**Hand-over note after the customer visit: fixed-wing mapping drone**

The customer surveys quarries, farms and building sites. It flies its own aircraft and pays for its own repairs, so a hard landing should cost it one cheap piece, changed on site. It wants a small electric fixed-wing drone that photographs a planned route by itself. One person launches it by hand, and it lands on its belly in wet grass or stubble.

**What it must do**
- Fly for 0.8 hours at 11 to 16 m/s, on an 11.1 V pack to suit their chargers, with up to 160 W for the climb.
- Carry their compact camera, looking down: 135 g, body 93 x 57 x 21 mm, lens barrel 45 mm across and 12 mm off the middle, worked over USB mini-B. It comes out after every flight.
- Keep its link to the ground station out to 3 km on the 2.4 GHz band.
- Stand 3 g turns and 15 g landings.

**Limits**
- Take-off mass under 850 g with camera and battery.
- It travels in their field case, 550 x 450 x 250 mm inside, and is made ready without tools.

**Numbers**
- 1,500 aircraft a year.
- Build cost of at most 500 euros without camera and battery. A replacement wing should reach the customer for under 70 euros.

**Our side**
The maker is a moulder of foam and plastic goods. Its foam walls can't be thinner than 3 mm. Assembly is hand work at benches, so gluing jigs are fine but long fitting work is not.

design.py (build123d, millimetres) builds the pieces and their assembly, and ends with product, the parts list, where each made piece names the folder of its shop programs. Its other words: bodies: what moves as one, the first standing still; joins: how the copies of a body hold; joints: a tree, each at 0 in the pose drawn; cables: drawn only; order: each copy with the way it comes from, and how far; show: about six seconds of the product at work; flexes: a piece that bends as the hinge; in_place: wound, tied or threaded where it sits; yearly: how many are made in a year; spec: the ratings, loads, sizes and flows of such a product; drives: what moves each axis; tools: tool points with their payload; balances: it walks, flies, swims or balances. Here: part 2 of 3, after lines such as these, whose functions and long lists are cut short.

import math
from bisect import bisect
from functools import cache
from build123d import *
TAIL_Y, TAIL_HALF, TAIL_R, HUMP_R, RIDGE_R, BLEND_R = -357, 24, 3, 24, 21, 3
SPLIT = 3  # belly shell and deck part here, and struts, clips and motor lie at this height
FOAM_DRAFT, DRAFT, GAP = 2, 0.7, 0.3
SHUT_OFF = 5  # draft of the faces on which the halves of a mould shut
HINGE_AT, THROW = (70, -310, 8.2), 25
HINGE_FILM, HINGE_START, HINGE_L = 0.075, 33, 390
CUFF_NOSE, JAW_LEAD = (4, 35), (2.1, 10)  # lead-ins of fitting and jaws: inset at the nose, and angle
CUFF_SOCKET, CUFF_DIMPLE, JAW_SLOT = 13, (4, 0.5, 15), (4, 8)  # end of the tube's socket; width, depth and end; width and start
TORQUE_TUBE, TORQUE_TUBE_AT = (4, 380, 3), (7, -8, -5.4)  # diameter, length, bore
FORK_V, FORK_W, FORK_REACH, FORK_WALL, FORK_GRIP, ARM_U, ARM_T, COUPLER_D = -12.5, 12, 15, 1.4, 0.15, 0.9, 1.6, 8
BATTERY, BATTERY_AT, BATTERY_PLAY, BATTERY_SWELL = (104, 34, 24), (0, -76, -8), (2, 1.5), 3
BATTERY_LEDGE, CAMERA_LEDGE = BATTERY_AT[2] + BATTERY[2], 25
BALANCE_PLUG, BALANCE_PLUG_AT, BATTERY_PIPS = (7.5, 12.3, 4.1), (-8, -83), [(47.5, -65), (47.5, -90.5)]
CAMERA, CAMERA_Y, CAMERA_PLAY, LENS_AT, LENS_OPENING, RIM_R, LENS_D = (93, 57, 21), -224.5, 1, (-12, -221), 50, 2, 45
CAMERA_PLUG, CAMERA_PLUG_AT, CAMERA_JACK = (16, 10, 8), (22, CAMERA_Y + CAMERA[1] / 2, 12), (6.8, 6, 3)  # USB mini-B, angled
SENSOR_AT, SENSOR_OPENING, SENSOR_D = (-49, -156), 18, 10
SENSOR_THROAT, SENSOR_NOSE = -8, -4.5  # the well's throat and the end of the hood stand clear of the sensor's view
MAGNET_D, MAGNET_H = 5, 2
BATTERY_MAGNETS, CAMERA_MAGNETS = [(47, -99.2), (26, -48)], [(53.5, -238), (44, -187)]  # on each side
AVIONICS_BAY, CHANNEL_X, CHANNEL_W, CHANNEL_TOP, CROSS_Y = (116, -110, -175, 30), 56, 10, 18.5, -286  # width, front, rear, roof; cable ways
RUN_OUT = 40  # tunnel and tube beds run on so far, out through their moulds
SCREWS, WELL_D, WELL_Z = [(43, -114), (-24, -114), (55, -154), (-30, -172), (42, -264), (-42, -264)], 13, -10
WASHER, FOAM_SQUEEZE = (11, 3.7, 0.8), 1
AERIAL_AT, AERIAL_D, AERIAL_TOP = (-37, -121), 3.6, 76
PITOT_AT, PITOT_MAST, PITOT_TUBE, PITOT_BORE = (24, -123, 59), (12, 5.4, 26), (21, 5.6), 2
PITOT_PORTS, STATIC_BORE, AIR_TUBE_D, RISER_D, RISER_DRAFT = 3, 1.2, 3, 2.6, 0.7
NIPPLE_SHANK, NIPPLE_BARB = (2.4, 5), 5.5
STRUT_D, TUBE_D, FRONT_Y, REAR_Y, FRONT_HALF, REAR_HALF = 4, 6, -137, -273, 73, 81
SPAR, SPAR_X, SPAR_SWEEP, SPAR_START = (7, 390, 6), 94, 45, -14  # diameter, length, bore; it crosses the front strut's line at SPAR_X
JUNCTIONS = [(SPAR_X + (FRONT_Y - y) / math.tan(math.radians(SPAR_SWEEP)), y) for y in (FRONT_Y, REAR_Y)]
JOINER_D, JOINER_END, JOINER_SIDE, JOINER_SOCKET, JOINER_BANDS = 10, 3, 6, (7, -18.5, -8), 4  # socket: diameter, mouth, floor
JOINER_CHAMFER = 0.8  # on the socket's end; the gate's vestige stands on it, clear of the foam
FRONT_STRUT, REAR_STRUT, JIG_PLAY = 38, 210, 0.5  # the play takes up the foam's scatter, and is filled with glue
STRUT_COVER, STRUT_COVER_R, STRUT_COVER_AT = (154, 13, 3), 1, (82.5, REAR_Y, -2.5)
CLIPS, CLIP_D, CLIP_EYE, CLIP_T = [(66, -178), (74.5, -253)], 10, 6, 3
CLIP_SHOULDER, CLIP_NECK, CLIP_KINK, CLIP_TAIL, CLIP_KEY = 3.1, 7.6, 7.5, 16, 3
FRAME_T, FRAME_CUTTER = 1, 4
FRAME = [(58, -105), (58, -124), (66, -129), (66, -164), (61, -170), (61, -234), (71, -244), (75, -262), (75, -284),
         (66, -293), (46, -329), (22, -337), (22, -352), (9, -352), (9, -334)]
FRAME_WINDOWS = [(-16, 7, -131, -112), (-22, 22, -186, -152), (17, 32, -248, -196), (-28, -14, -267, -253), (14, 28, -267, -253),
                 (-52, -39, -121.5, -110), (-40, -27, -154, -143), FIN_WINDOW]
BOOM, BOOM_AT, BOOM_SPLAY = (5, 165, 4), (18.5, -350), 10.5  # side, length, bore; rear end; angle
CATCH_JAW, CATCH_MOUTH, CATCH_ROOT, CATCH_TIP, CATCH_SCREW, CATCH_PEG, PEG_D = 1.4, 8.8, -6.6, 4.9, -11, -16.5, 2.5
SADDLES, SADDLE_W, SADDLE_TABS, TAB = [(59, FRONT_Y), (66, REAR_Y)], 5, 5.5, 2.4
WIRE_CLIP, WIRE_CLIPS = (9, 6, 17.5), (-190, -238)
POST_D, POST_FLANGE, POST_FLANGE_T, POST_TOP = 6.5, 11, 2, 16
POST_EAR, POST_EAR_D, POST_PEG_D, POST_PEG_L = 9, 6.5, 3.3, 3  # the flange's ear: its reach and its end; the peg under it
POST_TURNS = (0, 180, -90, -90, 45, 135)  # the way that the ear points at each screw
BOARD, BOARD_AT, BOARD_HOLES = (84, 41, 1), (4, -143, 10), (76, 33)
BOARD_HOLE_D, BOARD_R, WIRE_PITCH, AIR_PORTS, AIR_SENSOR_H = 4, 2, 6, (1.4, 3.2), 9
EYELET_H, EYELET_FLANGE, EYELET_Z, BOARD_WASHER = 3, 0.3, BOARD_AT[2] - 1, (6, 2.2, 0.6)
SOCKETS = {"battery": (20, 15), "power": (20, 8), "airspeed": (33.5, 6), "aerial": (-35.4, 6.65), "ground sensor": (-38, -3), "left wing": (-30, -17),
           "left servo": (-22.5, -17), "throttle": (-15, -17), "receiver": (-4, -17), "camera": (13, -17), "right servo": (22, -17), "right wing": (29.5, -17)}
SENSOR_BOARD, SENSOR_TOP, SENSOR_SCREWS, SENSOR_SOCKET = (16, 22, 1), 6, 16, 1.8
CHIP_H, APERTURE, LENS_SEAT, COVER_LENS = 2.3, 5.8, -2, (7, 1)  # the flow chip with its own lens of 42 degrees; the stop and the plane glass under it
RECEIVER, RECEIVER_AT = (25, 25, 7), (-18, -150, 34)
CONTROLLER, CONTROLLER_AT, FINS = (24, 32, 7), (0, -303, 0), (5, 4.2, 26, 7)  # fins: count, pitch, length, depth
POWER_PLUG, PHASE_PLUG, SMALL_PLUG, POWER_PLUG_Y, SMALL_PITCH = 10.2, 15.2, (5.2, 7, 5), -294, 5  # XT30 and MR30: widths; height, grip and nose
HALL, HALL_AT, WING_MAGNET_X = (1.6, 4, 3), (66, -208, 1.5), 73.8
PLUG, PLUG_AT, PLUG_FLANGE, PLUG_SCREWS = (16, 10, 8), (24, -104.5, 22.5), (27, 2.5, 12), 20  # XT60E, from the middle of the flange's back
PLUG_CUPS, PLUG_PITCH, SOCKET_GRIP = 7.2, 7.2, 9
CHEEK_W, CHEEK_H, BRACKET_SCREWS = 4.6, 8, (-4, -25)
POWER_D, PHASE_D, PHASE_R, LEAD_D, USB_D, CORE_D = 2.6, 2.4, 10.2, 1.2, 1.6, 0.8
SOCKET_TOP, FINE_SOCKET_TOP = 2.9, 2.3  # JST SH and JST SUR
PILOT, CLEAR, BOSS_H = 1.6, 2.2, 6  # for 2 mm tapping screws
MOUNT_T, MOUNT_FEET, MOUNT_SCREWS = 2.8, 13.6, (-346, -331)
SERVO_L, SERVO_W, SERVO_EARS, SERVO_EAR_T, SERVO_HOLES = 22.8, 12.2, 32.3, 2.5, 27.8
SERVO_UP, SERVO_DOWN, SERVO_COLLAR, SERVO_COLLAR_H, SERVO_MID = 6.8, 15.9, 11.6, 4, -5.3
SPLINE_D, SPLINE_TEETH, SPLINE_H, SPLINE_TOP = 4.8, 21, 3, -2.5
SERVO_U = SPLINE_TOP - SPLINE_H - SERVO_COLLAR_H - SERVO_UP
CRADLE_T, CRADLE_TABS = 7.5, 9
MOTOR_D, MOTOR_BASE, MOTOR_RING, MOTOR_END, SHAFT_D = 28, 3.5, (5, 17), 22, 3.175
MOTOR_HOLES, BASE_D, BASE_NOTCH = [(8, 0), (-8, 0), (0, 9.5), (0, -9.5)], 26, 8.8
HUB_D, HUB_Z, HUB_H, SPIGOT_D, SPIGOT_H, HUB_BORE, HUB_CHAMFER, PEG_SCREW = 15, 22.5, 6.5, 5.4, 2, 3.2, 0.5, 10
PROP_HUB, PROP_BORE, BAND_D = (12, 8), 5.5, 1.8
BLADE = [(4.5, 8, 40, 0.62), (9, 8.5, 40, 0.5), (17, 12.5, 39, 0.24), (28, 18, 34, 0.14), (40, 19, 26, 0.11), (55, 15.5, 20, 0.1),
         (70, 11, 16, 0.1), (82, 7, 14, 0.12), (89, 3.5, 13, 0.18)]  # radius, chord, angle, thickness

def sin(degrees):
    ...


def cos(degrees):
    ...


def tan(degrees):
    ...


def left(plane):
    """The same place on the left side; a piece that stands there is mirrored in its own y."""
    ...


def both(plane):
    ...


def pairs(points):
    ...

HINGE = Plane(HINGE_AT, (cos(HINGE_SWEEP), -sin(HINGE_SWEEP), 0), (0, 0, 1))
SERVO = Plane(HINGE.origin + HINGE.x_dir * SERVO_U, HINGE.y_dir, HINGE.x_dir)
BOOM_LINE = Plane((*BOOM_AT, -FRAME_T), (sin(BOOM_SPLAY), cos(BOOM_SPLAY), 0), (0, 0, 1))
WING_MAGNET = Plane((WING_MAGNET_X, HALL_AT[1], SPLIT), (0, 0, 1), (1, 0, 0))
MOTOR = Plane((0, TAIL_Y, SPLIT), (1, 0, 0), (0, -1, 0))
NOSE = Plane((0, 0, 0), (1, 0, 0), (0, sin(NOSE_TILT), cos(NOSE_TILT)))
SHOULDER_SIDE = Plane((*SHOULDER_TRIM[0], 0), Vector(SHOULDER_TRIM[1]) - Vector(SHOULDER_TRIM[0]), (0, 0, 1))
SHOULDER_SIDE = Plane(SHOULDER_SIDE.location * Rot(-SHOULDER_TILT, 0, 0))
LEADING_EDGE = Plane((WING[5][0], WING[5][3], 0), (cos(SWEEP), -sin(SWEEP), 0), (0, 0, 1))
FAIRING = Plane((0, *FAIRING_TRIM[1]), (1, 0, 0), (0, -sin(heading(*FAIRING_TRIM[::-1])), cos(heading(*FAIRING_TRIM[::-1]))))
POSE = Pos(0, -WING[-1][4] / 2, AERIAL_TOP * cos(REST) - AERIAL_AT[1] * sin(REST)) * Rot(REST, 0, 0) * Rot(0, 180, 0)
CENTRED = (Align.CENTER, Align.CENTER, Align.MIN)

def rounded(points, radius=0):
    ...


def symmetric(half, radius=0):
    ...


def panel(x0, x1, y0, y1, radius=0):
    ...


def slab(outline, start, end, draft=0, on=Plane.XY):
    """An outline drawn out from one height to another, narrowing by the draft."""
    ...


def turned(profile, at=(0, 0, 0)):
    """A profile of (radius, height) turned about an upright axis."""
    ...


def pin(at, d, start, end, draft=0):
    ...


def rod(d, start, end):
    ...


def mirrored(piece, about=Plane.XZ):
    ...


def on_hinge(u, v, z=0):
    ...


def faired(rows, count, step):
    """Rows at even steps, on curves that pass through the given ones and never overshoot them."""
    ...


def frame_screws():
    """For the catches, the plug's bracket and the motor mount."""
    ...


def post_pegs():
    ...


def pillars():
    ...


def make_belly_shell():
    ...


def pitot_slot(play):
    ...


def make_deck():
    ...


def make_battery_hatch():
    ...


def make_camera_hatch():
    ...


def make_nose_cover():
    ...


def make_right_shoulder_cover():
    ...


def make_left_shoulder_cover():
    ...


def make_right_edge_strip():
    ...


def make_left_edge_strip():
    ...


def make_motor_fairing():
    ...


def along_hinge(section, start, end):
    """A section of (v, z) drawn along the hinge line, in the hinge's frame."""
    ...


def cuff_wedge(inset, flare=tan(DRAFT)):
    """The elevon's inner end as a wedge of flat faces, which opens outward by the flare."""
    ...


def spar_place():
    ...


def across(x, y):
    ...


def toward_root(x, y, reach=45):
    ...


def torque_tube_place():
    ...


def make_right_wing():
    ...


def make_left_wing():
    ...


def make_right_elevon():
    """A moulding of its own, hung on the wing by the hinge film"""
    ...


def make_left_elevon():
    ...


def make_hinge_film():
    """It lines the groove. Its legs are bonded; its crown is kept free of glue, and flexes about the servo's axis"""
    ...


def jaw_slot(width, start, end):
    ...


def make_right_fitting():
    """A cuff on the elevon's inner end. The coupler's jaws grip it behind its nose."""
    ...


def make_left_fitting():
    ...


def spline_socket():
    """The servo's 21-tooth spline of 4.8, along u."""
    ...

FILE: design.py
@cache
def make_right_coupler():
    """A hub on the servo's spline, an arm along the body's side, and a fork whose jaws grip the fitting."""
    hub_start, face = SPLINE_TOP - SPLINE_H + 0.5, ARM_U + ARM_T
    with BuildPart() as coupler:
        with BuildSketch(Plane.XY.offset(-20)):
            with BuildLine():
                r, centre = FORK_W / 2 - 0.3, FORK_REACH - FORK_W / 2
                Polyline((centre, FORK_V + r), (ARM_U, FORK_V + FORK_W / 2), (ARM_U, FORK_V - FORK_W / 2), (centre, FORK_V - r))
                ThreePointArc((centre, FORK_V - r), (centre + r - 0.3, FORK_V), (centre, FORK_V + r))
            make_face()
        extrude(amount=30)
        add(cuff_wedge(-FORK_WALL, -tan(DRAFT)), mode=Mode.INTERSECT)
        for gap in (cuff_wedge(FORK_GRIP), cuff_wedge(JAW_LEAD[0], tan(JAW_LEAD[1]))):
            add(gap & slab(panel(face, 30, -40, 10), -20, 10), mode=Mode.SUBTRACT)
        add(slab(jaw_slot(JAW_SLOT[0], JAW_SLOT[1], 30), -3, 5), mode=Mode.SUBTRACT)  # the upper jaw is forked
        add(along_hinge([(0, 2.2), (-7, 2.1), (-7, -12.5), (-6, -12.5), (3, -2)], ARM_U, face))
        add(turned([(0, hub_start), (COUPLER_D / 2 - 0.1, hub_start), (COUPLER_D / 2, ARM_U), (COUPLER_D / 2, face), (0, face)]).moved(Plane.YZ.location))
        add(spline_socket(), mode=Mode.SUBTRACT)
        add(turned([(0, hub_start), (CLEAR / 2, hub_start), (CLEAR / 2, SPLINE_TOP + 1.5), (2.2, SPLINE_TOP + 1.5), (2.3, face), (0, face)]).moved(Plane.YZ.location), mode=Mode.SUBTRACT)
    return coupler.part


def make_left_coupler():
    return mirrored(make_right_coupler())


def make_strut_cover():
    with BuildPart() as cover:
        extrude(panel(0, STRUT_COVER[0], -STRUT_COVER[1] / 2, STRUT_COVER[1] / 2, STRUT_COVER_R), amount=STRUT_COVER[2], dir=(0, 0, 1))
    return cover.part


def clip_tail(play=0, more=0):
    """It runs the way of the spar."""
    with BuildSketch() as tail:
        with Locations(Pos(CLIP_KINK, 0) * Rot(0, 0, -SPAR_SWEEP) * Pos((CLIP_TAIL - more) / 2, 0)):
            SlotCenterToCenter(CLIP_TAIL + more, CLIP_NECK + 2 * play)
    return tail.sketch


@cache
def make_wing_clip():
    """A ring with 45 degree shoulders for the catch, on a pierced tail that the glue keys into. The left wing's are turned over."""
    side = [(0, CLIP_D / 2), (CLIP_SHOULDER, CLIP_D / 2), (CLIP_SHOULDER + (CLIP_D - CLIP_NECK) / 2, CLIP_NECK / 2), (CLIP_KINK, CLIP_NECK / 2)]
    with BuildPart() as clip:
        with BuildSketch(Plane.XY.offset(-CLIP_T / 2)):
            Circle(CLIP_D / 2)
            Polygon(*[(x, -y) for x, y in side], *side[::-1], align=None)
            add(clip_tail())
            Circle(CLIP_EYE / 2, mode=Mode.SUBTRACT)
            with Locations(*clip_keys()):
                Circle(CLIP_KEY / 2, mode=Mode.SUBTRACT)
        extrude(amount=CLIP_T)
    return clip.part


def clip_keys():
    return [toward_root(CLIP_KINK, 0, -CLIP_TAIL * k / 3) for k in (1, 2, 3)]


def along_spar(d, start, end):
    return rod(d, *[(*toward_root(0, 0, -s), 0) for s in (start, end)])


def joiner_bands():
    """The strut's socket is cored by turns from above and from below; the cores shut on each other on leaning faces."""
    _, mouth, floor = JOINER_SOCKET
    step, r, h = (floor - mouth) / JOINER_BANDS, STRUT_D / 2 + 0.05, JOINER_D / 2
    starts = [mouth - 0.5, *[mouth + k * step for k in range(1, JOINER_BANDS)]]
    borders = [[(x - z * (-1) ** k * tan(SHUT_OFF), z) for z in (-h, h)] for k, x in enumerate(starts)] + [[(floor, -h), (floor, h)]]
    return [(slab(panel(mouth - 2, floor + 1, -r, r), 0, h * (-1) ** k) + rod(2 * r, (mouth - 2, 0, 0), (floor + 1, 0, 0)))
            & slab(rounded(borders[k] + borders[k + 1][::-1]), -h, h, on=Plane.XZ) for k in range(JOINER_BANDS)]


@cache
def make_joiner():
    """A sleeve on the spar with a socket for a strut, which comes along x. The left wing's are turned over"""
    d, mouth, _ = JOINER_SOCKET
    with BuildPart() as joiner:
        add(along_spar(JOINER_D, -20, JOINER_END))
        add(rod(d, (mouth, 0, 0), (-2, 0, 0)))
        chamfer(joiner.edges().filter_by(GeomType.CIRCLE).filter_by(lambda edge: abs(edge.radius - d / 2) < 0.01).sort_by(Axis.X)[0], JOINER_CHAMFER)
        add(slab(rounded([(JOINER_SIDE, 0), (JOINER_SIDE - 0.2, 6), (20, 6), (20, -6), (JOINER_SIDE - 0.2, -6)]), -30, 30, on=Plane.YZ), mode=Mode.SUBTRACT)
        add(along_spar(SPAR[0] + 0.1, -30, 10), mode=Mode.SUBTRACT)
        add(joiner_bands(), mode=Mode.SUBTRACT)
    return joiner.part


# ---------------------------------------------------------------- frame and its mouldings

def frame_plan():
    return symmetric(FRAME, FRAME_CUTTER / 2 + 0.5)


def frame_holes():
    """Place and diameter of each round hole."""
    pegs = pairs([(x + CATCH_PEG, y) for x, y in CLIPS]) + pillars()
    return [*[(at, CLEAR) for at in frame_screws()], *[(at, PEG_D + 0.2) for at in pegs], *[(at, POST_D + 0.3) for at in SCREWS],
            *[(at, POST_PEG_D + 0.3) for at in post_pegs()], (SENSOR_AT, SENSOR_D + 0.3), (LENS_AT, LENS_D + 2)]


def frame_tab_holes():
    """Holes for the square tabs of saddles and cradles."""
    saddles = [(x + TAB / 2, y + side * SADDLE_TABS) for x, y in SADDLES for side in (1, -1)]
    cradles = [on_hinge(SERVO_U - TAB / 2, SERVO_MID + side * CRADLE_TABS)[:2] for side in (1, -1)]
    return [(at, 3.6) for at in pairs(saddles + cradles)]

@cache
def make_frame():
    with BuildPart() as frame:
        with BuildSketch():
            add(frame_plan())
            for window in FRAME_WINDOWS:
                add(panel(*window, FRAME_CUTTER), mode=Mode.SUBTRACT)
            for at, d in frame_holes() + frame_tab_holes():
                with Locations(at):
                    Circle(d / 2, mode=Mode.SUBTRACT)
        extrude(amount=-FRAME_T)
    return frame.part


@cache
def make_catch():
    """A fork whose sprung arms close behind the shoulders of the wing's ring; it lets go at 8 N."""
    inner, mouth, low = CLIP_D / 2 + 0.2, CATCH_MOUTH / 2, SPLIT - CLIP_T / 2
    lip = CLIP_SHOULDER + CLIP_D / 2 - mouth + 0.1
    with BuildPart() as catch:
        with BuildSketch(Plane.XY.offset(low)):
            add(panel(CATCH_ROOT - 2.8, CATCH_TIP, -inner - CATCH_JAW, inner + CATCH_JAW, 0.5))
            add(panel(CATCH_PEG - 2.5, CATCH_ROOT - 1, -2.8, 2.8, 1))
            add(panel(CATCH_ROOT, CATCH_TIP + 2, -inner, inner, 0.8), mode=Mode.SUBTRACT)
            Polygon((lip - inner + mouth, inner), (lip, mouth), (lip + 0.4, mouth), (CATCH_TIP, mouth + 0.4), (CATCH_TIP, inner), align=None)
            mirror(about=Plane.XZ)
        extrude(amount=CLIP_T)
        add(pin((CATCH_SCREW, 0), 5, low, 0, 2))
        add(pin((CATCH_SCREW, 0), 5, low + CLIP_T, BOSS_H, 2))
        add(turned([(0, low), (2, low), (2, 0), (PEG_D / 2, 0), (PEG_D / 2, -0.6), (PEG_D / 2 - 0.3, -FRAME_T), (0, -FRAME_T)], (CATCH_PEG, 0, 0)))
        add(pin((CATCH_PEG, 0), 1.6, low + CLIP_T, low), mode=Mode.SUBTRACT)  # cored
        add(pin((CATCH_SCREW, 0), PILOT, 0, BOSS_H), mode=Mode.SUBTRACT)
    return catch.part


def tabs(spacing, floor):
    return [slab(panel(x - TAB / 2, x + TAB / 2, floor - FRAME_T, floor + 0.5), 0, TAB) for x in (-spacing, spacing)]


@cache
def make_saddle():
    """It straddles a cross tube, which lies along its z."""
    r = TUBE_D / 2 + 0.08
    with BuildPart() as saddle:
        with BuildSketch() as outline:
            Circle(r + 1.7)
            add(panel(-r - 1.7, r + 1.7, -SPLIT, 0))
            add(panel(-SADDLE_TABS - 2.2, SADDLE_TABS + 2.2, -SPLIT, -SPLIT + 1.8))
            add(panel(-10, 10, -10, -SPLIT), mode=Mode.SUBTRACT)
            Circle(r, mode=Mode.SUBTRACT)
            add(panel(-r + 0.6, r - 0.6, -SPLIT - 1, 0), mode=Mode.SUBTRACT)
        extrude(amount=SADDLE_W, taper=DRAFT)
        add(tabs(SADDLE_TABS, -SPLIT))
    return saddle.part


@cache
def make_servo_cradle():
    """Two towers for the servo's ears on a bar; the ears bear on z = 0."""
    inner, outer, floor = SERVO_L / 2 + 0.25, SERVO_EARS / 2, -HINGE_AT[2]
    with BuildPart() as cradle:
        extrude(symmetric([(inner, -SERVO_W / 2 - 0.3), (inner, 4), (outer, 4), (outer, floor)], 0.6), amount=CRADLE_T, dir=(0, 0, 1), taper=DRAFT)
        add(tabs(CRADLE_TABS, floor))
        for x in (-SERVO_HOLES / 2, SERVO_HOLES / 2):
            add(pin((x, 0), PILOT, 0, CRADLE_T), mode=Mode.SUBTRACT)
            add(slab(panel(x - 0.9, x + 0.9, floor + 1.6, -2.6, 0.5), CRADLE_T, 1.5, DRAFT), mode=Mode.SUBTRACT)  # cored
    return cradle.part


def mount_wall(z):
    return MOUNT_T - abs(z) * tan(DRAFT)


def mount_holes():
    """For the motor's screws, its circlip and its leads."""
    notches = [((side * BASE_D / 2 * cos(45), BASE_D / 2 * sin(45)), BASE_NOTCH) for side in (1, -1)]
    return [rod(d, (x, -1, SPLIT + z), (x, MOUNT_T + 0.5, SPLIT + z)) for (x, z), d in [*[(at, 3.3) for at in MOTOR_HOLES], ((0, 0), 8), *notches]]


@cache
def make_motor_mount():
    """A diamond for the motor's four screws, open at its sides for the leads and the air, on two feet; the origin is on the frame under the motor's face."""
    half = MOUNT_FEET + 2.2
    with BuildPart() as mount:
        add(slab(symmetric([(4, SPLIT + 13), (half, 5), (half + 0.1, 0), (4, SPLIT - 13.5)]), 0, -MOUNT_T - 1, on=Plane.XZ))
        add(along_hinge([(0, 20), *[(mount_wall(z), z) for z in (20, 0, -20)], (0, -20)], -20, 20), mode=Mode.INTERSECT)
        for x in (-MOUNT_FEET, MOUNT_FEET):
            add(slab(panel(x - 2.2, x + 2.2, 1, MOUNT_SCREWS[1] - TAIL_Y + 3.5), 0, BOSS_H, DRAFT))
            for y in MOUNT_SCREWS:
                add(pin((x, y - TAIL_Y), PILOT, 0, BOSS_H), mode=Mode.SUBTRACT)
        add(mount_holes(), mode=Mode.SUBTRACT)
    return mount.part


def bracket_holes():
    return [rod(PILOT, (side * PLUG_SCREWS / 2, 0, PLUG_AT[2]), (side * PLUG_SCREWS / 2, -8, PLUG_AT[2])) for side in (1, -1)]


def bracket_notch():
    """For the front tube. Its sides open downward, as a lead-in and for the mould to shut on."""
    r = TUBE_D / 2 + 0.08
    y, z = r * cos(SHUT_OFF), r * sin(SHUT_OFF)
    with BuildSketch() as notch:
        with Locations((FRONT_Y - PLUG_AT[1], SPLIT)):
            Circle(r)
            add(symmetric([(y, z), (y + (z + SPLIT + 1) * tan(SHUT_OFF), -SPLIT - 1)]))
    return slab(notch.sketch, -RUN_OUT, RUN_OUT, on=Plane.YZ)


@cache
def make_plug_bracket():
    """The battery's plug is screwed to two cheeks, whose tails straddle the front tube; the origin is on the frame under the plug's flange."""
    tube, top, r = FRONT_Y - PLUG_AT[1], PLUG_AT[2] + 3.5, TUBE_D / 2 + 0.08
    with BuildPart() as bracket:
        for x in (-PLUG_SCREWS / 2, PLUG_SCREWS / 2):
            add(slab(panel(x - CHEEK_W / 2, x + CHEEK_W / 2, tube - r - 3, 1), 0, top, DRAFT))
        add(slab(panel(-PLUG_SCREWS / 2, PLUG_SCREWS / 2, -2.6, 1), 0, PLUG_AT[2] - PLUG_FLANGE[2] / 2, DRAFT))
        add(along_hinge([(0, 0), (0, top), (-8.5, top), (-17, CHEEK_H), (-60, CHEEK_H), (-60, 0)], -20, 20), mode=Mode.INTERSECT)
        add(bracket_notch(), mode=Mode.SUBTRACT)
        add(bracket_holes(), mode=Mode.SUBTRACT)
        for x, y in frame_screws()[4:8]:
            add(pin((x - PLUG_AT[0], y - PLUG_AT[1]), PILOT, 0, BOSS_H + 0.5), mode=Mode.SUBTRACT)
    return bracket.part


@cache
def make_post():
    """Bonded into the deck; its flange bears on the frame, and its foot takes the belly screw. A peg passes the screw's torque to the frame."""
    r, peg = POST_D / 2, POST_PEG_D / 2
    lean = math.degrees(math.asin((POST_FLANGE - POST_EAR_D) / 2 / POST_EAR))
    flank = [(x + d / 2 * sin(lean), d / 2 * cos(lean)) for x, d in ((0, POST_FLANGE), (POST_EAR, POST_EAR_D))]
    with BuildPart() as post:
        with BuildSketch():
            Circle(POST_FLANGE / 2)
            Polygon(*[(x, -y) for x, y in flank], *flank[::-1], align=None)
            with Locations((POST_EAR, 0)):
                Circle(POST_EAR_D / 2)
            Circle(r, mode=Mode.SUBTRACT)
        extrude(amount=POST_FLANGE_T)
        add(turned([(0, 1), (1.08, 1), (1.2, WELL_Z + 0.4), (1.55, WELL_Z), (r - 0.5, WELL_Z), (r - 0.12, WELL_Z + 0.5), (r, 0),
                    (r, POST_FLANGE_T), (r - 0.18, POST_TOP - 0.5), (r - 0.5, POST_TOP), (1.7, POST_TOP), (1.5, 3), (0, 3)]))
        add(turned([(0, 0), (peg, 0), (peg, 1.2 - POST_PEG_L), (peg - 0.8, -POST_PEG_L), (0, -POST_PEG_L)], (POST_EAR, 0, 0)))
    return post.part


@cache
def make_board_pillar():
    top = EYELET_Z - EYELET_FLANGE
    with BuildPart() as pillar:
        add(turned([(0, -FRAME_T), (PEG_D / 2 - 0.3, -FRAME_T), (PEG_D / 2, -0.6), (PEG_D / 2, 0), (3.5, 0), (3.5, 1.3), (2.6, 1.3), (2.5, top),
                    (PILOT / 2 + 0.3, top), (PILOT / 2, top - 0.3), (PILOT / 2, 1.5), (0, 1.5)]))
    return pillar.part


@cache
def make_lens_holder():
    """The ground sensor's lens tube, with a hood, a stop, a dark chamber and two bosses for its board."""
    r, seat, bore = SENSOR_D / 2, LENS_SEAT, COVER_LENS[0] / 2 + 0.1
    with BuildPart() as holder:
        add(turned([(bore + (seat - SENSOR_NOSE) * tan(DRAFT), SENSOR_NOSE), (r - 0.5, SENSOR_NOSE), (r - 0.12, SENSOR_NOSE + 0.5), (r, 0), (r + 1.3, 0), (r + 1.2, SENSOR_TOP), (r - 0.2, SENSOR_TOP), (r - 0.3, 1.5),
                    (3.2, 1.5), (3.1, seat + 1.5), (APERTURE / 2, seat + 1), (APERTURE / 2, seat), (bore, seat)]))
        for y in (-SENSOR_SCREWS / 2, SENSOR_SCREWS / 2):
            add(pin((0, y), 4.8, 0, SENSOR_TOP, DRAFT))
            add(pin((0, y), PILOT, 0, SENSOR_TOP), mode=Mode.SUBTRACT)
    return holder.part


def pitot_bores():
    """Ram bore, its riser, the static riser and the static bore.

    The static port opens on the axis, at the tapered tail, where the air has slowed again and a sideslip to either side reads alike.
    The speed-up over the hull is a fixed factor in the autopilot"""
    foot, tail = -PITOT_MAST[2], -PITOT_TUBE[0] / 2
    return [rod(PITOT_BORE, (0, PITOT_TUBE[0] / 2 + 2, 0), (0, PITOT_PORTS + 0.5, 0)), pin((0, PITOT_PORTS), RISER_D, foot, 0.5, RISER_DRAFT),
            pin((0, -PITOT_PORTS), RISER_D, foot, 0.8, RISER_DRAFT), rod(STATIC_BORE, (0, tail, 0), (0, -PITOT_PORTS, 0))]


@cache
def make_pitot_probe():
    length, d = PITOT_TUBE
    with BuildPart() as probe:
        add(turned([(0, 1 - length / 2), (1.4, 1 - length / 2), (d / 2, -5), (d / 2, length / 2 - 1), (1.8, length / 2 + 1), (0, length / 2 + 1)]).moved(Plane.ZX.location))
        add(slab(pitot_slot(0), 0, -PITOT_MAST[2], 0.6))
        for bore in pitot_bores():
            add(bore, mode=Mode.SUBTRACT)
    return probe.part


def board_blank(size, holes, d):
    with BuildPart() as board:
        with BuildSketch():
            RectangleRounded(*size[:2], BOARD_R)
            with Locations(*holes):
                Circle(d / 2, mode=Mode.SUBTRACT)
        extrude(amount=size[2])
    return board.part


def make_autopilot():
    return board_blank(BOARD, [(x - BOARD_AT[0], y - BOARD_AT[1]) for x, y in pillars()], BOARD_HOLE_D)


def make_sensor_board():
    return board_blank(SENSOR_BOARD, [(0, -SENSOR_SCREWS / 2), (0, SENSOR_SCREWS / 2)], CLEAR)


@cache
def make_propeller_hub():
    """Two opposed M3 screws clamp it on the 1/8 inch shaft, and their heads are the pegs for the bands. The spigot is short, so that a struck blade tips off it."""
    r, top, c = HUB_D / 2, HUB_H + SPIGOT_H, HUB_CHAMFER
    with BuildPart() as hub:
        add(turned([(HUB_BORE / 2, 0), (r - c, 0), (r, c), (r, HUB_H - c), (r - c, HUB_H), (SPIGOT_D / 2, HUB_H), (SPIGOT_D / 2, top - c), (SPIGOT_D / 2 - c, top), (HUB_BORE / 2, top)]))
        add(rod(3, (0, -HUB_D, HUB_H / 2), (0, HUB_D, HUB_H / 2)), mode=Mode.SUBTRACT)
    return hub.part


# ---------------------------------------------------------------- bought pieces

def carbon(d, length, bore=0, nose=0.3, mouth=0):
    """Rod or tube. A strut is pointed, and a cross tube countersunk."""
    inside = [(bore / 2 + mouth, length), (bore / 2, length - mouth), (bore / 2, mouth), (bore / 2 + mouth, 0)] if mouth else [(bore / 2, length), (bore / 2, 0)]
    with BuildPart() as stock:
        add(turned([(d / 2 - nose, 0), (d / 2, 2 * nose), (d / 2, length - 0.3), (d / 2 - 0.2, length), *inside]))
    return stock.part


def make_spar():
    return carbon(*SPAR)


def make_front_strut():
    return carbon(STRUT_D, FRONT_STRUT, nose=1)


def make_rear_strut():
    return carbon(STRUT_D, REAR_STRUT, nose=1)


def make_torque_tube():
    return carbon(*TORQUE_TUBE)


def make_front_tube():
    return carbon(TUBE_D, 2 * FRONT_HALF, STRUT_D + 0.1, 0.2, 0.4)


def make_rear_tube():
    return carbon(TUBE_D, 2 * REAR_HALF, STRUT_D + 0.1, 0.2, 0.4)


def make_boom():
    """Two of them, bonded under the frame, carry the motor's weight forward past the rear posts"""
    side, length, bore = BOOM
    with BuildPart() as boom:
        with BuildSketch(Plane.YZ):
            with Locations((0, -side / 2)):
                RectangleRounded(side, side, 0.3)
                Circle(bore / 2, mode=Mode.SUBTRACT)
        extrude(amount=length)
    return boom.part


def make_magnet():
    with BuildPart() as magnet:
        Cylinder(MAGNET_D / 2, MAGNET_H, align=CENTRED)
        chamfer(magnet.edges().filter_by(GeomType.CIRCLE), 0.15)
    return magnet.part


def screw(d, length, head, height, tapping=False, socket=0):
    tip = (0.2, 0.8 * d) if tapping else (0.38 * d, 0.12 * d)
    with BuildPart() as body:
        add(turned([(0, -length), (tip[0], -length), (d / 2, tip[1] - length), (d / 2, 0), (head / 2, 0), (head / 2, height * (0.15 if socket else 0.5)),
                    (head * 0.42, height * (0.6 if socket else 0.82)), (head * (0.22 if socket else 0.3), height), (0, height)]))
        with BuildSketch(Plane.XY.offset(height)):
            if socket:
                RegularPolygon(socket / 2, 6, major_radius=False)
            else:
                Rectangle(head * 0.5, head * 0.13)
                Rectangle(head * 0.13, head * 0.5)
        extrude(amount=-0.55 * height, mode=Mode.SUBTRACT)
    return body.part


def make_small_screw():
    return screw(2, 6.5, 3.8, 1.66, tapping=True)


def make_long_screw():
    return screw(2, 9.5, 3.8, 1.66, tapping=True)


def make_belly_screw():
    return screw(2.9, 9.5, 5.5, 2.4, tapping=True)


def make_coupler_screw():
    return screw(2, 5, 4, 1.6)


def make_motor_screw():
    return screw(3, 6, 5.7, 1.65, socket=2)


def make_peg_screw():
    return screw(3, PEG_SCREW, 5.7, 1.65, socket=2)


def washer(d, bore, thickness):
    with BuildPart() as ring:
        Cylinder(d / 2, thickness, align=CENTRED)
        Hole(bore / 2)
    return ring.part


def make_belly_washer():
    return washer(*WASHER)


def make_board_washer():
    """It is wider than the board's hole, and squeezes the grommet."""
    return washer(*BOARD_WASHER)


def make_nipple():
    """Its collar lies against the probe's foot, at z = 0; the barb stretches a 2 mm bore by a quarter."""
    (d, length), tip = NIPPLE_SHANK, -NIPPLE_BARB
    with BuildPart() as nipple:
        add(turned([(0.6, length), (d / 2 - 0.2, length), (d / 2, length - 0.3), (d / 2, 0), (1.8, 0), (1.8, -0.8), (1, -0.8), (1, tip + 2.5), (1.25, tip + 2.5), (0.85, tip), (0.6, tip)]))
    return nipple.part


def make_wire_clip():
    """The leads are pressed in between its lips."""
    width, length, height = WIRE_CLIP
    inner = width / 2 - 0.9
    half = [(0, 0), (width / 2, 0), (width / 2, height - 0.5), (inner, height), (0.5, height - 0.8), (0.5, height - 1.5), (inner, height - 0.9), (inner, 1.5), (0, 1.5)]
    with BuildPart() as clip:
        add(slab(rounded(half), -length / 2, length / 2, on=Plane.XZ))
        mirror(about=Plane.YZ)
    return clip.part


def make_grommet():
    """Its groove takes a 1 mm board, whose underside is at z = 0."""
    with BuildPart() as grommet:
        add(turned([(1.25, -1.2), (2.9, -1.2), (3.25, -0.8), (3.25, 0), (2, 0), (2, 1), (3.25, 1), (3.25, 1.8), (2.9, 2.2), (1.25, 2.2)]))
    return grommet.part


def make_eyelet():
    """It stops the screw when the grommet is squeezed by a sixth."""
    with BuildPart() as eyelet:
        add(turned([(1.05, -EYELET_FLANGE), (2.5, -EYELET_FLANGE), (2.5, 0), (1.25, 0), (1.25, EYELET_H), (1.05, EYELET_H)]))
    return eyelet.part


def make_sensor_lens():
    """It keeps dust and wet from the flow chip, whose own lens makes the image."""
    with BuildPart() as lens:
        Cylinder(COVER_LENS[0] / 2, COVER_LENS[1], align=CENTRED)
    return lens.part


def make_servo_case():
    """The ears' underside is z = 0, and the output's axis is z."""
    with BuildPart() as case:
        with BuildSketch(Plane.XY.offset(-SERVO_DOWN)):
            with Locations((SERVO_MID, 0)):
                RectangleRounded(SERVO_L, SERVO_W, 0.6)
        extrude(amount=SERVO_DOWN + SERVO_UP)
        with BuildSketch():
            with Locations((SERVO_MID, 0)):
                RectangleRounded(SERVO_EARS, SERVO_W, 1)
                with GridLocations(SERVO_HOLES, 0, 2, 1):
                    Circle(1.05, mode=Mode.SUBTRACT)
        extrude(amount=SERVO_EAR_T)
        with BuildSketch(Plane.XY.offset(SERVO_UP)):
            Circle(SERVO_COLLAR / 2)
            with Locations((-6.6, 0)):
                Circle(2.8)
        extrude(amount=SERVO_COLLAR_H)
        with Locations((0, 0, SERVO_UP + SERVO_COLLAR_H)):
            Hole(SPLINE_D / 2 + 0.05, 2)
    return case.part


def make_servo_output():
    collar = SERVO_UP + SERVO_COLLAR_H
    with BuildPart() as output:
        add(pin((0, 0), SPLINE_D, collar - 1.95, collar + SPLINE_H))
        with Locations((0, 0, collar + 0.4)):
            with PolarLocations(SPLINE_D / 2, SPLINE_TEETH):
                Box(0.48, 0.3, SPLINE_H, align=CENTRED, mode=Mode.SUBTRACT)
        with Locations((0, 0, collar + SPLINE_H)):
            Hole(1, 4.4)
    return output.part


def make_motor_base():
    with BuildPart() as base:
        with BuildSketch():
            Circle(BASE_D / 2)
            with PolarLocations(BASE_D / 2, 4, 45):
                Circle(BASE_NOTCH / 2, mode=Mode.SUBTRACT)
            with Locations(*MOTOR_HOLES):
                Circle(1.5, mode=Mode.SUBTRACT)
        extrude(amount=MOTOR_BASE)
        Cylinder(4.5, 18, align=CENTRED)  # the stator's tube, with a bearing seat at each end
        add(turned([(0, 0), (3.5, 0), (3.5, 4), (2.5, 4), (2.5, 15), (3.5, 15), (3.5, 18), (0, 18)]), mode=Mode.SUBTRACT)
    return base.part


def make_motor_stator():
    with BuildPart() as stator:
        add(turned([(4.5, 4.5), (9.5, 4.5), (10, 7), (11, 7), (11, 15), (10, 15), (9.5, 17.5), (4.5, 17.5)]))
        with PolarLocations(9.2, 12):
            Box(6.6, 0.9, 40, mode=Mode.SUBTRACT)  # between the twelve coils
    return stator.part


def make_motor_bearing():
    with BuildPart() as bearing:
        r = SHAFT_D / 2 + 0.01
        add(turned([(r, 0), (2.1, 0), (2.1, 0.2), (3, 0.2), (3, 0), (3.5, 0), (3.5, 3), (3, 3), (3, 2.8), (2.1, 2.8), (2.1, 3), (r, 3)]))
    return bearing.part


def make_motor_magnet_ring():
    with BuildPart() as ring:
        with BuildSketch(Plane.XY.offset(MOTOR_RING[0])):
            Circle(MOTOR_D / 2)
            Circle(11.3, mode=Mode.SUBTRACT)
        extrude(amount=MOTOR_RING[1] - MOTOR_RING[0])
        with Locations((0, 0, MOTOR_RING[0])):
            with PolarLocations(11.5, 14):
                Box(2.6, 1.2, 30, mode=Mode.SUBTRACT)  # between the fourteen magnets
    return ring.part


def make_motor_bell():
    """The end bell with the shaft, whose circlip lies ahead of the front bearing."""
    r, z = SHAFT_D / 2, MOTOR_RING[1]
    with BuildPart() as bell:
        add(turned([(0, 0.1), (r, 0.1), (r, 0.45), (2.6, 0.45), (2.6, 0.95), (r, 0.95), (r, 18.05), (2.1, 18.05), (2.1, 19.5), (9, 19.5), (12.6, z + 0.5), (12.6, z),
                    (MOTOR_D / 2, z), (MOTOR_D / 2, z + 1), (9.5, MOTOR_END), (r, MOTOR_END), (r, HUB_Z + HUB_H + 3), (0, HUB_Z + HUB_H + 3)]))
        with Locations((0, 0, MOTOR_END)):
            with PolarLocations(8, 5, 18):
                Hole(2, 3.5)
    return bell.part


@cache
def make_propeller():
    with BuildPart() as blade:
        for radius, chord, angle, thick in faired(BLADE, 17, lambda row: row[:1]):
            with BuildSketch(Plane((radius, 0, PROP_HUB[1] / 2), (0, 1, 0), (1, 0, 0))):
                Ellipse(chord / 2, chord * thick / 2, rotation=-angle)
        loft()
    with BuildPart() as propeller:
        Cylinder(PROP_HUB[0] / 2, PROP_HUB[1], align=CENTRED)
        add([blade.part, blade.part.rotate(Axis.Z, 180)])
        Hole(PROP_BORE / 2)
    return propeller.part


def band(layer):
    """A rubber ring hooked round one peg, drawn over both blade roots, and hooked round the other peg."""
    out, peg = layer * (BAND_D + 0.05), HUB_H / 2
    y, wrap, back = HUB_D / 2 + BAND_D / 2 + 0.1 + out, 1.5 + BAND_D / 2, HUB_H + PROP_HUB[1]
    quarter = [(wrap - 0.5, y, peg - wrap), (5.5 + out * 0.7, y - 0.8, peg + 6), (7.4 + out, 3.6, back)]
    half = quarter + [(x, -y, z) for x, y, z in quarter[::-1]]
    with BuildPart() as ring:
        with BuildLine() as path:
            FilletPolyline((0, y, peg - wrap), *half, (0, -y, peg - wrap), radius=wrap - 0.1)
        with BuildSketch(Plane((0, y, peg - wrap), z_dir=(1, 0, 0))):
            Circle(BAND_D / 2)
        sweep(path=path.wire())
        mirror(about=Plane.YZ)
    return ring.part


def make_inner_band():
    return band(0)


def make_outer_band():
    return band(1)


def block(size, radius):
    with BuildPart() as body:
        Box(*size, align=CENTRED)
        fillet(body.edges(), radius)
    return body.part


def make_battery():
    with BuildPart() as pack:
        add(block(BATTERY, 2))
        for k in (1, 2):  # three pouch cells in a sleeve
            with BuildSketch(Plane.XY.offset(k * BATTERY[2] / 3 - 0.3)):
                Rectangle(BATTERY[0] + 2, BATTERY[1] + 2)
                RectangleRounded(BATTERY[0] - 0.8, BATTERY[1] - 0.8, 2, mode=Mode.SUBTRACT)
            extrude(amount=0.6, mode=Mode.SUBTRACT)
    return pack.part


def make_balance_plug():
    """JST XH, four ways; it lies on the pack."""
    return block(BALANCE_PLUG, 0.3)


def plug_section(inset):
    """XT60: 16 x 8, keyed by two bevels."""
    x, z, bevel = PLUG[0] / 2 - inset, PLUG[2] / 2 - inset, 2.4
    return rounded([(-x, -z), (x - bevel, -z), (x, bevel - z), (x, z - bevel), (x - bevel, z), (-x, z)])


def make_battery_socket():
    with BuildPart() as socket:
        add(slab(plug_section(0), 0, -SOCKET_GRIP, on=Plane.XZ))
        add(slab(plug_section(0.88), 0, 7, on=Plane.XZ))
    return socket.part


def make_battery_plug():
    """The flange's back is y = 0; behind it stand the two solder cups."""
    width, thickness, height = PLUG_FLANGE
    with BuildPart() as plug:
        add(slab(plug_section(0), 0, -PLUG[1], on=Plane.XZ))
        add(slab(panel(-width / 2, width / 2, -height / 2, height / 2, 2), 0, -thickness, on=Plane.XZ))
        add(slab(panel(-7, 7, -3.2, 3.2, 1), 0, 3, on=Plane.XZ))
        add(slab(plug_section(0.9), -PLUG[1], 7.2 - PLUG[1], on=Plane.XZ), mode=Mode.SUBTRACT)
        for side in (1, -1):
            add(rod(4, (side * PLUG_PITCH / 2, 0, 0), (side * PLUG_PITCH / 2, -PLUG_CUPS - 1.5, 0)))
            add(rod(CLEAR, (side * PLUG_SCREWS / 2, 0, 0), (side * PLUG_SCREWS / 2, thickness, 0)), mode=Mode.SUBTRACT)
    return plug.part


def small_plug_section(width, inset):
    """XT30 and MR30: 5.2 high, keyed by two bevels."""
    x, z, bevel = width / 2 - inset, SMALL_PLUG[0] / 2 - inset, 1.2
    return rounded([(-x, -z), (x - bevel, -z), (x, bevel - z), (x, z - bevel), (x - bevel, z), (-x, z)])


def small_plug(width):
    """Its nose points to -z."""
    with BuildPart() as plug:
        add(slab(small_plug_section(width, 0), 0, SMALL_PLUG[1]))
        add(slab(small_plug_section(width, 0.68), 0, -SMALL_PLUG[2]))
    return plug.part


def make_power_plug():
    return small_plug(POWER_PLUG)


def make_phase_plug():
    return small_plug(PHASE_PLUG)


def controller_sockets():
    """For the power leads, in its right side, and for the motor's, in its tail."""
    x, y, z = CONTROLLER[0] / 2, CONTROLLER[1] / 2, CONTROLLER[2] / 2
    return [Plane((x, POWER_PLUG_Y - CONTROLLER_AT[1], z), (0, 1, 0), (1, 0, 0)).location, Plane((0, -y, z), (1, 0, 0), (0, -1, 0)).location]


def camera_jack(inset, depth):
    width, _, height = CAMERA_JACK
    return slab(panel(inset - width / 2, width / 2 - inset, inset - height / 2, height / 2 - inset, 0.5), 0, depth, on=Plane.XZ)


def make_camera_plug():
    """Its lead leaves to the left."""
    length, depth, height = CAMERA_PLUG
    with BuildPart() as plug:
        add(block(CAMERA_PLUG, 1.5).moved(Pos(depth / 2 - length / 2, depth / 2, -height / 2)))
        add(camera_jack(0, CAMERA_JACK[1]))
    return plug.part


def make_camera():
    """A compact camera, lens down and drawn in; its front is z = 0."""
    r = LENS_D / 2
    with BuildPart() as camera:
        Box(*CAMERA, align=CENTRED)
        fillet(camera.edges().filter_by(Axis.Z), 6)
        fillet(camera.edges().group_by(Axis.Z)[0] + camera.edges().group_by(Axis.Z)[-1], 1.5)
        add(turned([(0, 1), (r, 1), (r, -2.5), (r - 1, -3.5), (r - 3.5, -3.5), (r - 3.5, -2.7), (r - 4.2, -2.7), (r - 4.2, -3.5), (r - 6.5, -3.5), (r - 6.5, -2.7),
                    (r - 7.2, -2.7), (r - 7.2, -3.2), (12, -3.2), (11.5, -2.4), (0, -2.4)], (LENS_AT[0], LENS_AT[1] - CAMERA_Y, 0)))
        add(camera_jack(0.02, CAMERA_JACK[1] + 0.3).moved(Pos(CAMERA_PLUG_AT[0], CAMERA[1] / 2, CAMERA_PLUG_AT[2])), mode=Mode.SUBTRACT)
        add(slab(panel(-42, 19, -22, 22, 1), CAMERA[2] - 0.4, CAMERA[2] + 1), mode=Mode.SUBTRACT)  # screen
        add(pin((33, -6), 16, CAMERA[2] - 0.4, CAMERA[2] + 1), mode=Mode.SUBTRACT)  # keys
    return camera.part


def make_motor_controller():
    """The fins of its heat sink hang through the frame."""
    count, pitch, length, depth = FINS
    with BuildPart() as controller:
        add(block(CONTROLLER, 0.8))
        with BuildSketch():
            with GridLocations(pitch, 0, count, 1):
                Rectangle(1, length)
        extrude(amount=-depth)
        for place, width in zip(controller_sockets(), (POWER_PLUG, PHASE_PLUG)):
            add(slab(small_plug_section(width, 0.7), 0, -SMALL_PLUG[2] - 0.2).moved(place), mode=Mode.SUBTRACT)
    return controller.part


def make_receiver():
    """Its ceramic patch faces up, at z = 0."""
    with BuildPart() as receiver:
        add(slab(panel(-RECEIVER[0] / 2, RECEIVER[0] / 2, -RECEIVER[1] / 2, RECEIVER[1] / 2, 1.5), 0, -4.8))
        add(slab(panel(-8, 8, -6, 6, 0.5), -4.8, -RECEIVER[2]))
    return receiver.part


def make_aerial():
    r, roof = AERIAL_D / 2, AVIONICS_BAY[3]
    with BuildPart() as aerial:
        add(turned([(0, roof - 1), (3.5, roof - 1), (3.5, roof), (r + 0.7, roof), (r + 0.7, roof + 13), (r, roof + 15), (r, AERIAL_TOP - 5), (r + 0.8, AERIAL_TOP - 4),
                    (r + 0.8, AERIAL_TOP - 1.5), (1.2, AERIAL_TOP), (0, AERIAL_TOP)]))
    return aerial.part


def make_wing_sensor():
    """It stands with its face toward the wing's magnet."""
    return block(HALL, 0.2)

# ---------------------------------------------------------------- assembly

def at(x, y, z):
    return [round(v, 3) for v in (POSE * Pos(x, y, z)).position]


def way(x, y, z):
    return [round(v, 5) for v in (POSE * Pos(x, y, z)).position - POSE.position]


FLIP = Rot(180, 0, 0)
TURNED_OVER = [Rot(0, 0, 0), FLIP]  # a piece that serves both sides
SERVOS, HINGES = both(SERVO), both(HINGE)
HUB = MOTOR.location * Pos(0, 0, HUB_Z)
STRUT_ENDS = [x + JOINER_SOCKET[2] for x, _ in JUNCTIONS]
CLIP_PLACES = [place for x, y in CLIPS for place in both(Plane((x, y, 0)))]

if __name__ == "__main__":
    magnet, small_screw, long_screw, bearing = make_magnet(), make_small_screw(), make_long_screw(), make_motor_bearing()
    assembly = Compound(children=[
        POSE * make_belly_shell(),  # Belly shell-1
        POSE * make_deck(),  # Deck-1
        POSE * make_battery_hatch(),  # Battery hatch-1
        POSE * make_camera_hatch(),  # Camera hatch-1
        POSE * NOSE.location * make_nose_cover(),  # Nose cover-1
        POSE * SHOULDER_SIDE.location * make_right_shoulder_cover(),  # Right shoulder cover-1
        POSE * left(SHOULDER_SIDE).location * make_left_shoulder_cover(),  # Left shoulder cover-1
        POSE * FAIRING.location * make_motor_fairing(),  # Motor fairing-1
        POSE * make_right_wing(),  # Right wing-1
        POSE * make_left_wing(),  # Left wing-1
        POSE * LEADING_EDGE.location * make_right_edge_strip(),  # Right edge strip-1
        POSE * left(LEADING_EDGE).location * make_left_edge_strip(),  # Left edge strip-1
        POSE * HINGES[0] * make_right_elevon(),  # Right elevon-1
        POSE * HINGES[1] * make_left_elevon(),  # Left elevon-1
        *[POSE * place * Pos(HINGE_START + HINGE_L / 2, 0, 0) * Rot(0, 0, turn) * make_hinge_film() for place, turn in zip(HINGES, (0, 180))],  # Hinge film
        POSE * HINGES[0] * make_right_fitting(),  # Right fitting-1
        POSE * HINGES[1] * make_left_fitting(),  # Left fitting-1
        POSE * HINGES[0] * make_right_coupler(),  # Right coupler-1
        POSE * HINGES[1] * make_left_coupler(),  # Left coupler-1
        *[POSE * place * make_torque_tube() for place in both(Plane(HINGE.location * torque_tube_place()))],  # Torque tube
        *[POSE * place * make_spar() for place in both(spar_place())],  # Spar
        *[POSE * place * make_front_strut() for place in both(across(STRUT_ENDS[0] - FRONT_STRUT, FRONT_Y))],  # Front strut
        *[POSE * place * make_rear_strut() for place in both(across(STRUT_ENDS[1] - REAR_STRUT, REAR_Y))],  # Rear strut
        *[POSE * place * turn * make_joiner() for x, y in JUNCTIONS for place, turn in zip(both(Plane((x, y, SPLIT))), TURNED_OVER)],  # Joiner
        *[POSE * place * Pos(0, 0, -STRUT_COVER[2]) * make_strut_cover() for place in both(Plane(STRUT_COVER_AT))],  # Strut cover
        *[POSE * place * Pos(0, 0, SPLIT) * turn * make_wing_clip() for place, turn in zip(CLIP_PLACES, 2 * TURNED_OVER)],  # Wing clip
        *[POSE * place * magnet for place in both(WING_MAGNET)],  # Magnet
        *[POSE * Pos(x, y, BATTERY_LEDGE + z) * magnet for z in (-MAGNET_H, 0) for x, y in pairs(BATTERY_MAGNETS)],  # Magnet
        *[POSE * Pos(x, y, CAMERA_LEDGE + z) * magnet for z in (-MAGNET_H, 0) for x, y in pairs(CAMERA_MAGNETS)],  # Magnet
        POSE * make_frame(),  # Frame-1
        *[POSE * place * make_boom() for place in both(BOOM_LINE)],  # Boom
        *[POSE * Pos(x, y, 0) * make_wire_clip() for x, y in pairs([(CHANNEL_X, y) for y in WIRE_CLIPS])],  # Wire clip
        POSE * across(-FRONT_HALF, FRONT_Y).location * make_front_tube(),  # Front tube-1
        POSE * across(-REAR_HALF, REAR_Y).location * make_rear_tube(),  # Rear tube-1
        *[POSE * Plane((side * x, y, SPLIT), (0, side, 0), (side, 0, 0)).location * make_saddle() for x, y in SADDLES for side in (1, -1)],  # Saddle
        *[POSE * place * make_catch() for place in CLIP_PLACES],  # Catch
        *[POSE * place * Pos(SERVO_MID, 0, 0) * turn * make_servo_cradle() for place, turn in zip(SERVOS, (Rot(0, 180, 0), FLIP))],  # Servo cradle
        *[POSE * place * make_servo_case() for place in SERVOS],  # Servo case
        *[POSE * place * make_servo_output() for place in SERVOS],  # Servo output
        *[POSE * place * Pos(0, 0, SPLINE_TOP + 1.5 - SERVO_U) * make_coupler_screw() for place in SERVOS],  # Coupler screw
        *[POSE * Pos(x, y, -FRAME_T) * FLIP * small_screw for x, y in frame_screws()],  # Small screw
        *[POSE * place * Pos(SERVO_MID + x, 0, SERVO_EAR_T) * long_screw for place in SERVOS for x in (-SERVO_HOLES / 2, SERVO_HOLES / 2)],  # Servo screw
        *[POSE * Pos(SENSOR_AT[0], SENSOR_AT[1] + y, SENSOR_TOP + SENSOR_BOARD[2]) * small_screw for y in (-SENSOR_SCREWS / 2, SENSOR_SCREWS / 2)],  # Small screw
        POSE * Pos(0, TAIL_Y, 0) * make_motor_mount(),  # Motor mount-1
        *[POSE * MOTOR.location * Pos(x, y, -mount_wall(SPLIT + y)) * FLIP * make_motor_screw() for x, y in MOTOR_HOLES],  # Motor screw
        POSE * MOTOR.location * make_motor_base(),  # Motor base-1
        POSE * MOTOR.location * make_motor_stator(),  # Motor stator-1
        *[POSE * MOTOR.location * Pos(0, 0, z) * bearing for z in (1, 15)],  # Motor bearing
        POSE * MOTOR.location * make_motor_magnet_ring(),  # Motor magnet ring-1
        POSE * MOTOR.location * make_motor_bell(),  # Motor bell-1
        POSE * HUB * make_propeller_hub(),  # Propeller hub-1
        *[POSE * HUB * Pos(0, side * (SHAFT_D / 2 + PEG_SCREW), HUB_H / 2) * Rot(-90 * side, 0, 0) * make_peg_screw() for side in (1, -1)],  # Peg screw
        POSE * HUB * Pos(0, 0, HUB_H) * make_propeller(),  # Propeller-1
        POSE * HUB * make_inner_band(),  # Inner band-1
        POSE * HUB * make_outer_band(),  # Outer band-1
        POSE * Pos(CONTROLLER_AT) * make_motor_controller(),  # Motor controller-1
        POSE * Pos(CONTROLLER_AT) * controller_sockets()[0] * make_power_plug(),  # Power plug-1
        POSE * Pos(CONTROLLER_AT) * controller_sockets()[1] * make_phase_plug(),  # Phase plug-1
        *[POSE * Pos(x, y, 0) * make_board_pillar() for x, y in pillars()],  # Board pillar
        POSE * Pos(BOARD_AT) * make_autopilot(),  # Autopilot-1
        *[POSE * Pos(x, y, BOARD_AT[2]) * make_grommet() for x, y in pillars()],  # Grommet
        *[POSE * Pos(x, y, EYELET_Z) * make_eyelet() for x, y in pillars()],  # Eyelet
        *[POSE * Pos(x, y, EYELET_Z + EYELET_H) * make_board_washer() for x, y in pillars()],  # Board washer
        *[POSE * Pos(x, y, EYELET_Z + EYELET_H + BOARD_WASHER[2]) * long_screw for x, y in pillars()],  # Board screw
        POSE * Pos(*SENSOR_AT, 0) * make_lens_holder(),  # Lens holder-1
        POSE * Pos(*SENSOR_AT, LENS_SEAT) * FLIP * make_sensor_lens(),  # Sensor lens-1
        POSE * Pos(*SENSOR_AT, SENSOR_TOP) * make_sensor_board(),  # Sensor board-1
        *[POSE * Pos(place) * make_wing_sensor() for place in pairs([HALL_AT])],  # Wing sensor
        POSE * Pos(RECEIVER_AT) * make_receiver(),  # Receiver-1
        POSE * Pos(*AERIAL_AT, 0) * make_aerial(),  # Aerial-1
        POSE * Pos(PITOT_AT) * make_pitot_probe(),  # Pitot probe-1
        *[POSE * Pos(PITOT_AT) * Pos(0, side * PITOT_PORTS, -PITOT_MAST[2]) * make_nipple() for side in (1, -1)],  # Nipple
        *[POSE * Pos(x, y, 0) * Rot(0, 0, turn) * make_post() for (x, y), turn in zip(SCREWS, POST_TURNS)],  # Post
        *[POSE * Pos(x, y, WELL_Z - WASHER[2]) * make_belly_washer() for x, y in SCREWS],  # Belly washer
        *[POSE * Pos(x, y, WELL_Z - WASHER[2]) * FLIP * make_belly_screw() for x, y in SCREWS],  # Belly screw
        POSE * Pos(0, CAMERA_Y, 0) * make_camera(),  # Camera-1
        POSE * Pos(CAMERA_PLUG_AT) * make_camera_plug(),  # Camera plug-1
        POSE * Pos(BATTERY_AT) * make_battery(),  # Battery-1
        POSE * Pos(*BALANCE_PLUG_AT, BATTERY_LEDGE) * make_balance_plug(),  # Balance plug-1
        POSE * Pos(PLUG_AT) * Pos(0, PLUG[1], 0) * make_battery_socket(),  # Battery socket-1
        POSE * Pos(PLUG_AT) * make_battery_plug(),  # Battery plug-1
        POSE * Pos(*PLUG_AT[:2], 0) * make_plug_bracket(),  # Plug bracket-1
        *[POSE * Pos(PLUG_AT) * Pos(side * PLUG_SCREWS / 2, PLUG_FLANGE[1], 0) * Rot(-90, 0, 0) * long_screw for side in (1, -1)],  # Plug screw
    ])


# ---------------------------------------------------------------- the product

def made(name, material, finish, **more):
    return {name: {"folder": name.lower().replace(" ", "_"), "material": material, "finish": finish, **more}}


def foam(*names):
    return {key: piece for name in names for key, piece in made(name, "foam", "#3b3a39 foam").items()}


def handed(name, material, finish, **more):
    return made(f"Right {name}", material, finish, **more) | made(f"Left {name}", material, finish, **more)


def bought(name, what, material, finish, grams, **more):
    return {name: {"bought": what, "material": material, "finish": finish, "grams": grams, **more}}


def pultruded(name, size, shape):
    return bought(name, f"pultruded carbon fibre {size}, cut to length", "carbon fibre", "black plastic", round(shape.volume * 1.55e-3, 1))


def copies(name, first, last):
    return [f"{name}-{k}" for k in range(first, last + 1)]


def put(names, direction=None, travel=30):
    return {"put": [names] if isinstance(names, str) else names} | ({"from": way(*direction), "travel": travel} if direction else {})


def cable(d, colour, *corners):
    """A lead from corner to corner, bent round at three diameters."""
    corners = [Vector(corner) for corner in corners]
    runs = [(b - a).normalized() for a, b in zip(corners, corners[1:])]
    through = [(corners[0], runs[0])]
    for corner, before, after in zip(corners[1:], runs, runs[1:]):
        reach = 3.1 * d * tan(before.get_angle(after) / 2)
        through += [(corner - before * reach, before), (corner + after * reach, after)]
    return {"d": d, "finish": colour, "through": [["body", at(*point), way(*run)] for point, run in (*through, (corners[-1], runs[-1]))]}


def rise(socket, height, top=SOCKET_TOP, dx=0, dy=0):
    """The first two corners of a lead that leaves the autopilot upward."""
    x, y = SOCKETS[socket][0] + BOARD_AT[0] + dx, SOCKETS[socket][1] + BOARD_AT[1] + dy
    return [(x, y, BOARD_AT[2] + BOARD[2] + top), (x, y, height)]


def power_leads(sign, colour, leaves, front, height, cross):
    """One pole: pack to socket, plug to the autopilot's underside, and from its top down the right channel to the controller's plug.

    The bend under the board keeps the plug's movement from the solder and the gyroscopes."""
    x, y, z = PLUG_AT[0] + sign * PLUG_PITCH / 2, PLUG_AT[1], PLUG_AT[2]
    end, low = -BATTERY[0] / 2 - POWER_D / 2 + 0.1, POWER_D / 2 + 0.4
    lane, middle, pin_y = CHANNEL_X + 1.3, CONTROLLER[2] / 2, POWER_PLUG_Y - sign * SMALL_PITCH / 2
    under = rise("battery", low, -BOARD[2], sign * WIRE_PITCH / 2)
    pad = rise("power", height + 7.7, 0, sign * WIRE_PITCH / 2)
    return [cable(POWER_D, colour, (end, leaves, 6), (end, leaves, z), (x, front, z), (x, y + PLUG[1] + SOCKET_GRIP, z)),
            cable(POWER_D, colour, (x, y - PLUG_CUPS, z - 2), (x, y - PLUG_CUPS, low), *under[::-1]),
            cable(POWER_D, colour, *pad, (pad[0][0] + 1, -150, height + 7.7), (45, -160, height + 5.7), (lane, -174, height), (lane, cross, height),
                  (41, cross, height), (29, pin_y, middle), (CONTROLLER[0] / 2 + SMALL_PLUG[1], pin_y, middle))]


def ribbon(colours, step, *corners):
    """Thin cores side by side, a step apart; all start level."""
    shifts = [Vector(step) * (k - (len(colours) - 1) / 2) for k in range(len(colours))]
    return [cable(CORE_D, f"{colour} plastic", Vector(corners[0]) + Vector(shift.X, shift.Y), *[Vector(corner) + shift for corner in corners[1:]])
            for colour, shift in zip(colours, shifts)]


def balance_lead():
    end, y, z = -BATTERY[0] / 2 - CORE_D / 2 + 0.05, BALANCE_PLUG_AT[1], BATTERY_LEDGE + 2
    return ribbon(("black", "white", "white", "red"), (0, 1, 0), (end, y, 6), (end, y, z), (BALANCE_PLUG_AT[0] - BALANCE_PLUG[0] / 2, y, z))


def side_leads(side, sign):
    """Servo and wing sensor of one side, through the clips in its channel."""
    flip = lambda *points: [(sign * x, y, z) for x, y, z in points]
    case, (x, y, z) = SERVO_U - SERVO_DOWN + 3, HALL_AT
    low, inner, outer = HINGE_AT[2], CHANNEL_X - 1.7, CHANNEL_X + 1.5
    servo = flip((37, -164, 20), (45, -170, low), (inner, -174, low), on_hinge(case, 21.5), on_hinge(case, SERVO_MID + SERVO_L / 2))
    sensor = flip((39, -162, 17.7), (47, -166, low), (outer, -171, low), (outer, y + 12, low), (outer, y, z + 2.2), (x - HALL[0] / 2, y, z + 1.5))
    return [*ribbon(("orange", "red", "brown"), (sign * CORE_D, CORE_D, CORE_D), *rise(f"{side.lower()} servo", 20), *servo),
            cable(LEAD_D, "grey plastic", *rise(f"{side.lower()} wing", 17.7, FINE_SOCKET_TOP), *sensor)]


def phase(pin_number, angle):
    """From the controller's plug through a notch of mount and base to the winding."""
    start, x, z = pin_number * SMALL_PITCH, PHASE_R * cos(angle), SPLIT + PHASE_R * sin(angle)
    tail, middle = CONTROLLER_AT[1] - CONTROLLER[1] / 2 - SMALL_PLUG[1], CONTROLLER[2] / 2
    return cable(PHASE_D, "black rubber", (start, tail, middle), (start, tail - 4, middle), (x, TAIL_Y + 10, z), (x, TAIL_Y - 4.6, z))


def air_tube(sign, out, rear, back):
    """Silicone, 3 x 2, from a barb of the airspeed sensor to a nipple of the probe."""
    x, y, z = PITOT_AT[0], PITOT_AT[1] + sign * PITOT_PORTS, PITOT_AT[2] - PITOT_MAST[2] - NIPPLE_BARB
    high, low = 29.5, z - 9.5
    return cable(AIR_TUBE_D, "clear", *rise("airspeed", high, AIR_SENSOR_H, sign * AIR_PORTS[0], sign * AIR_PORTS[1]),
                 (out, rear, high), (back, rear, high), (back, y, low), (x, y, low), (x, y, z))
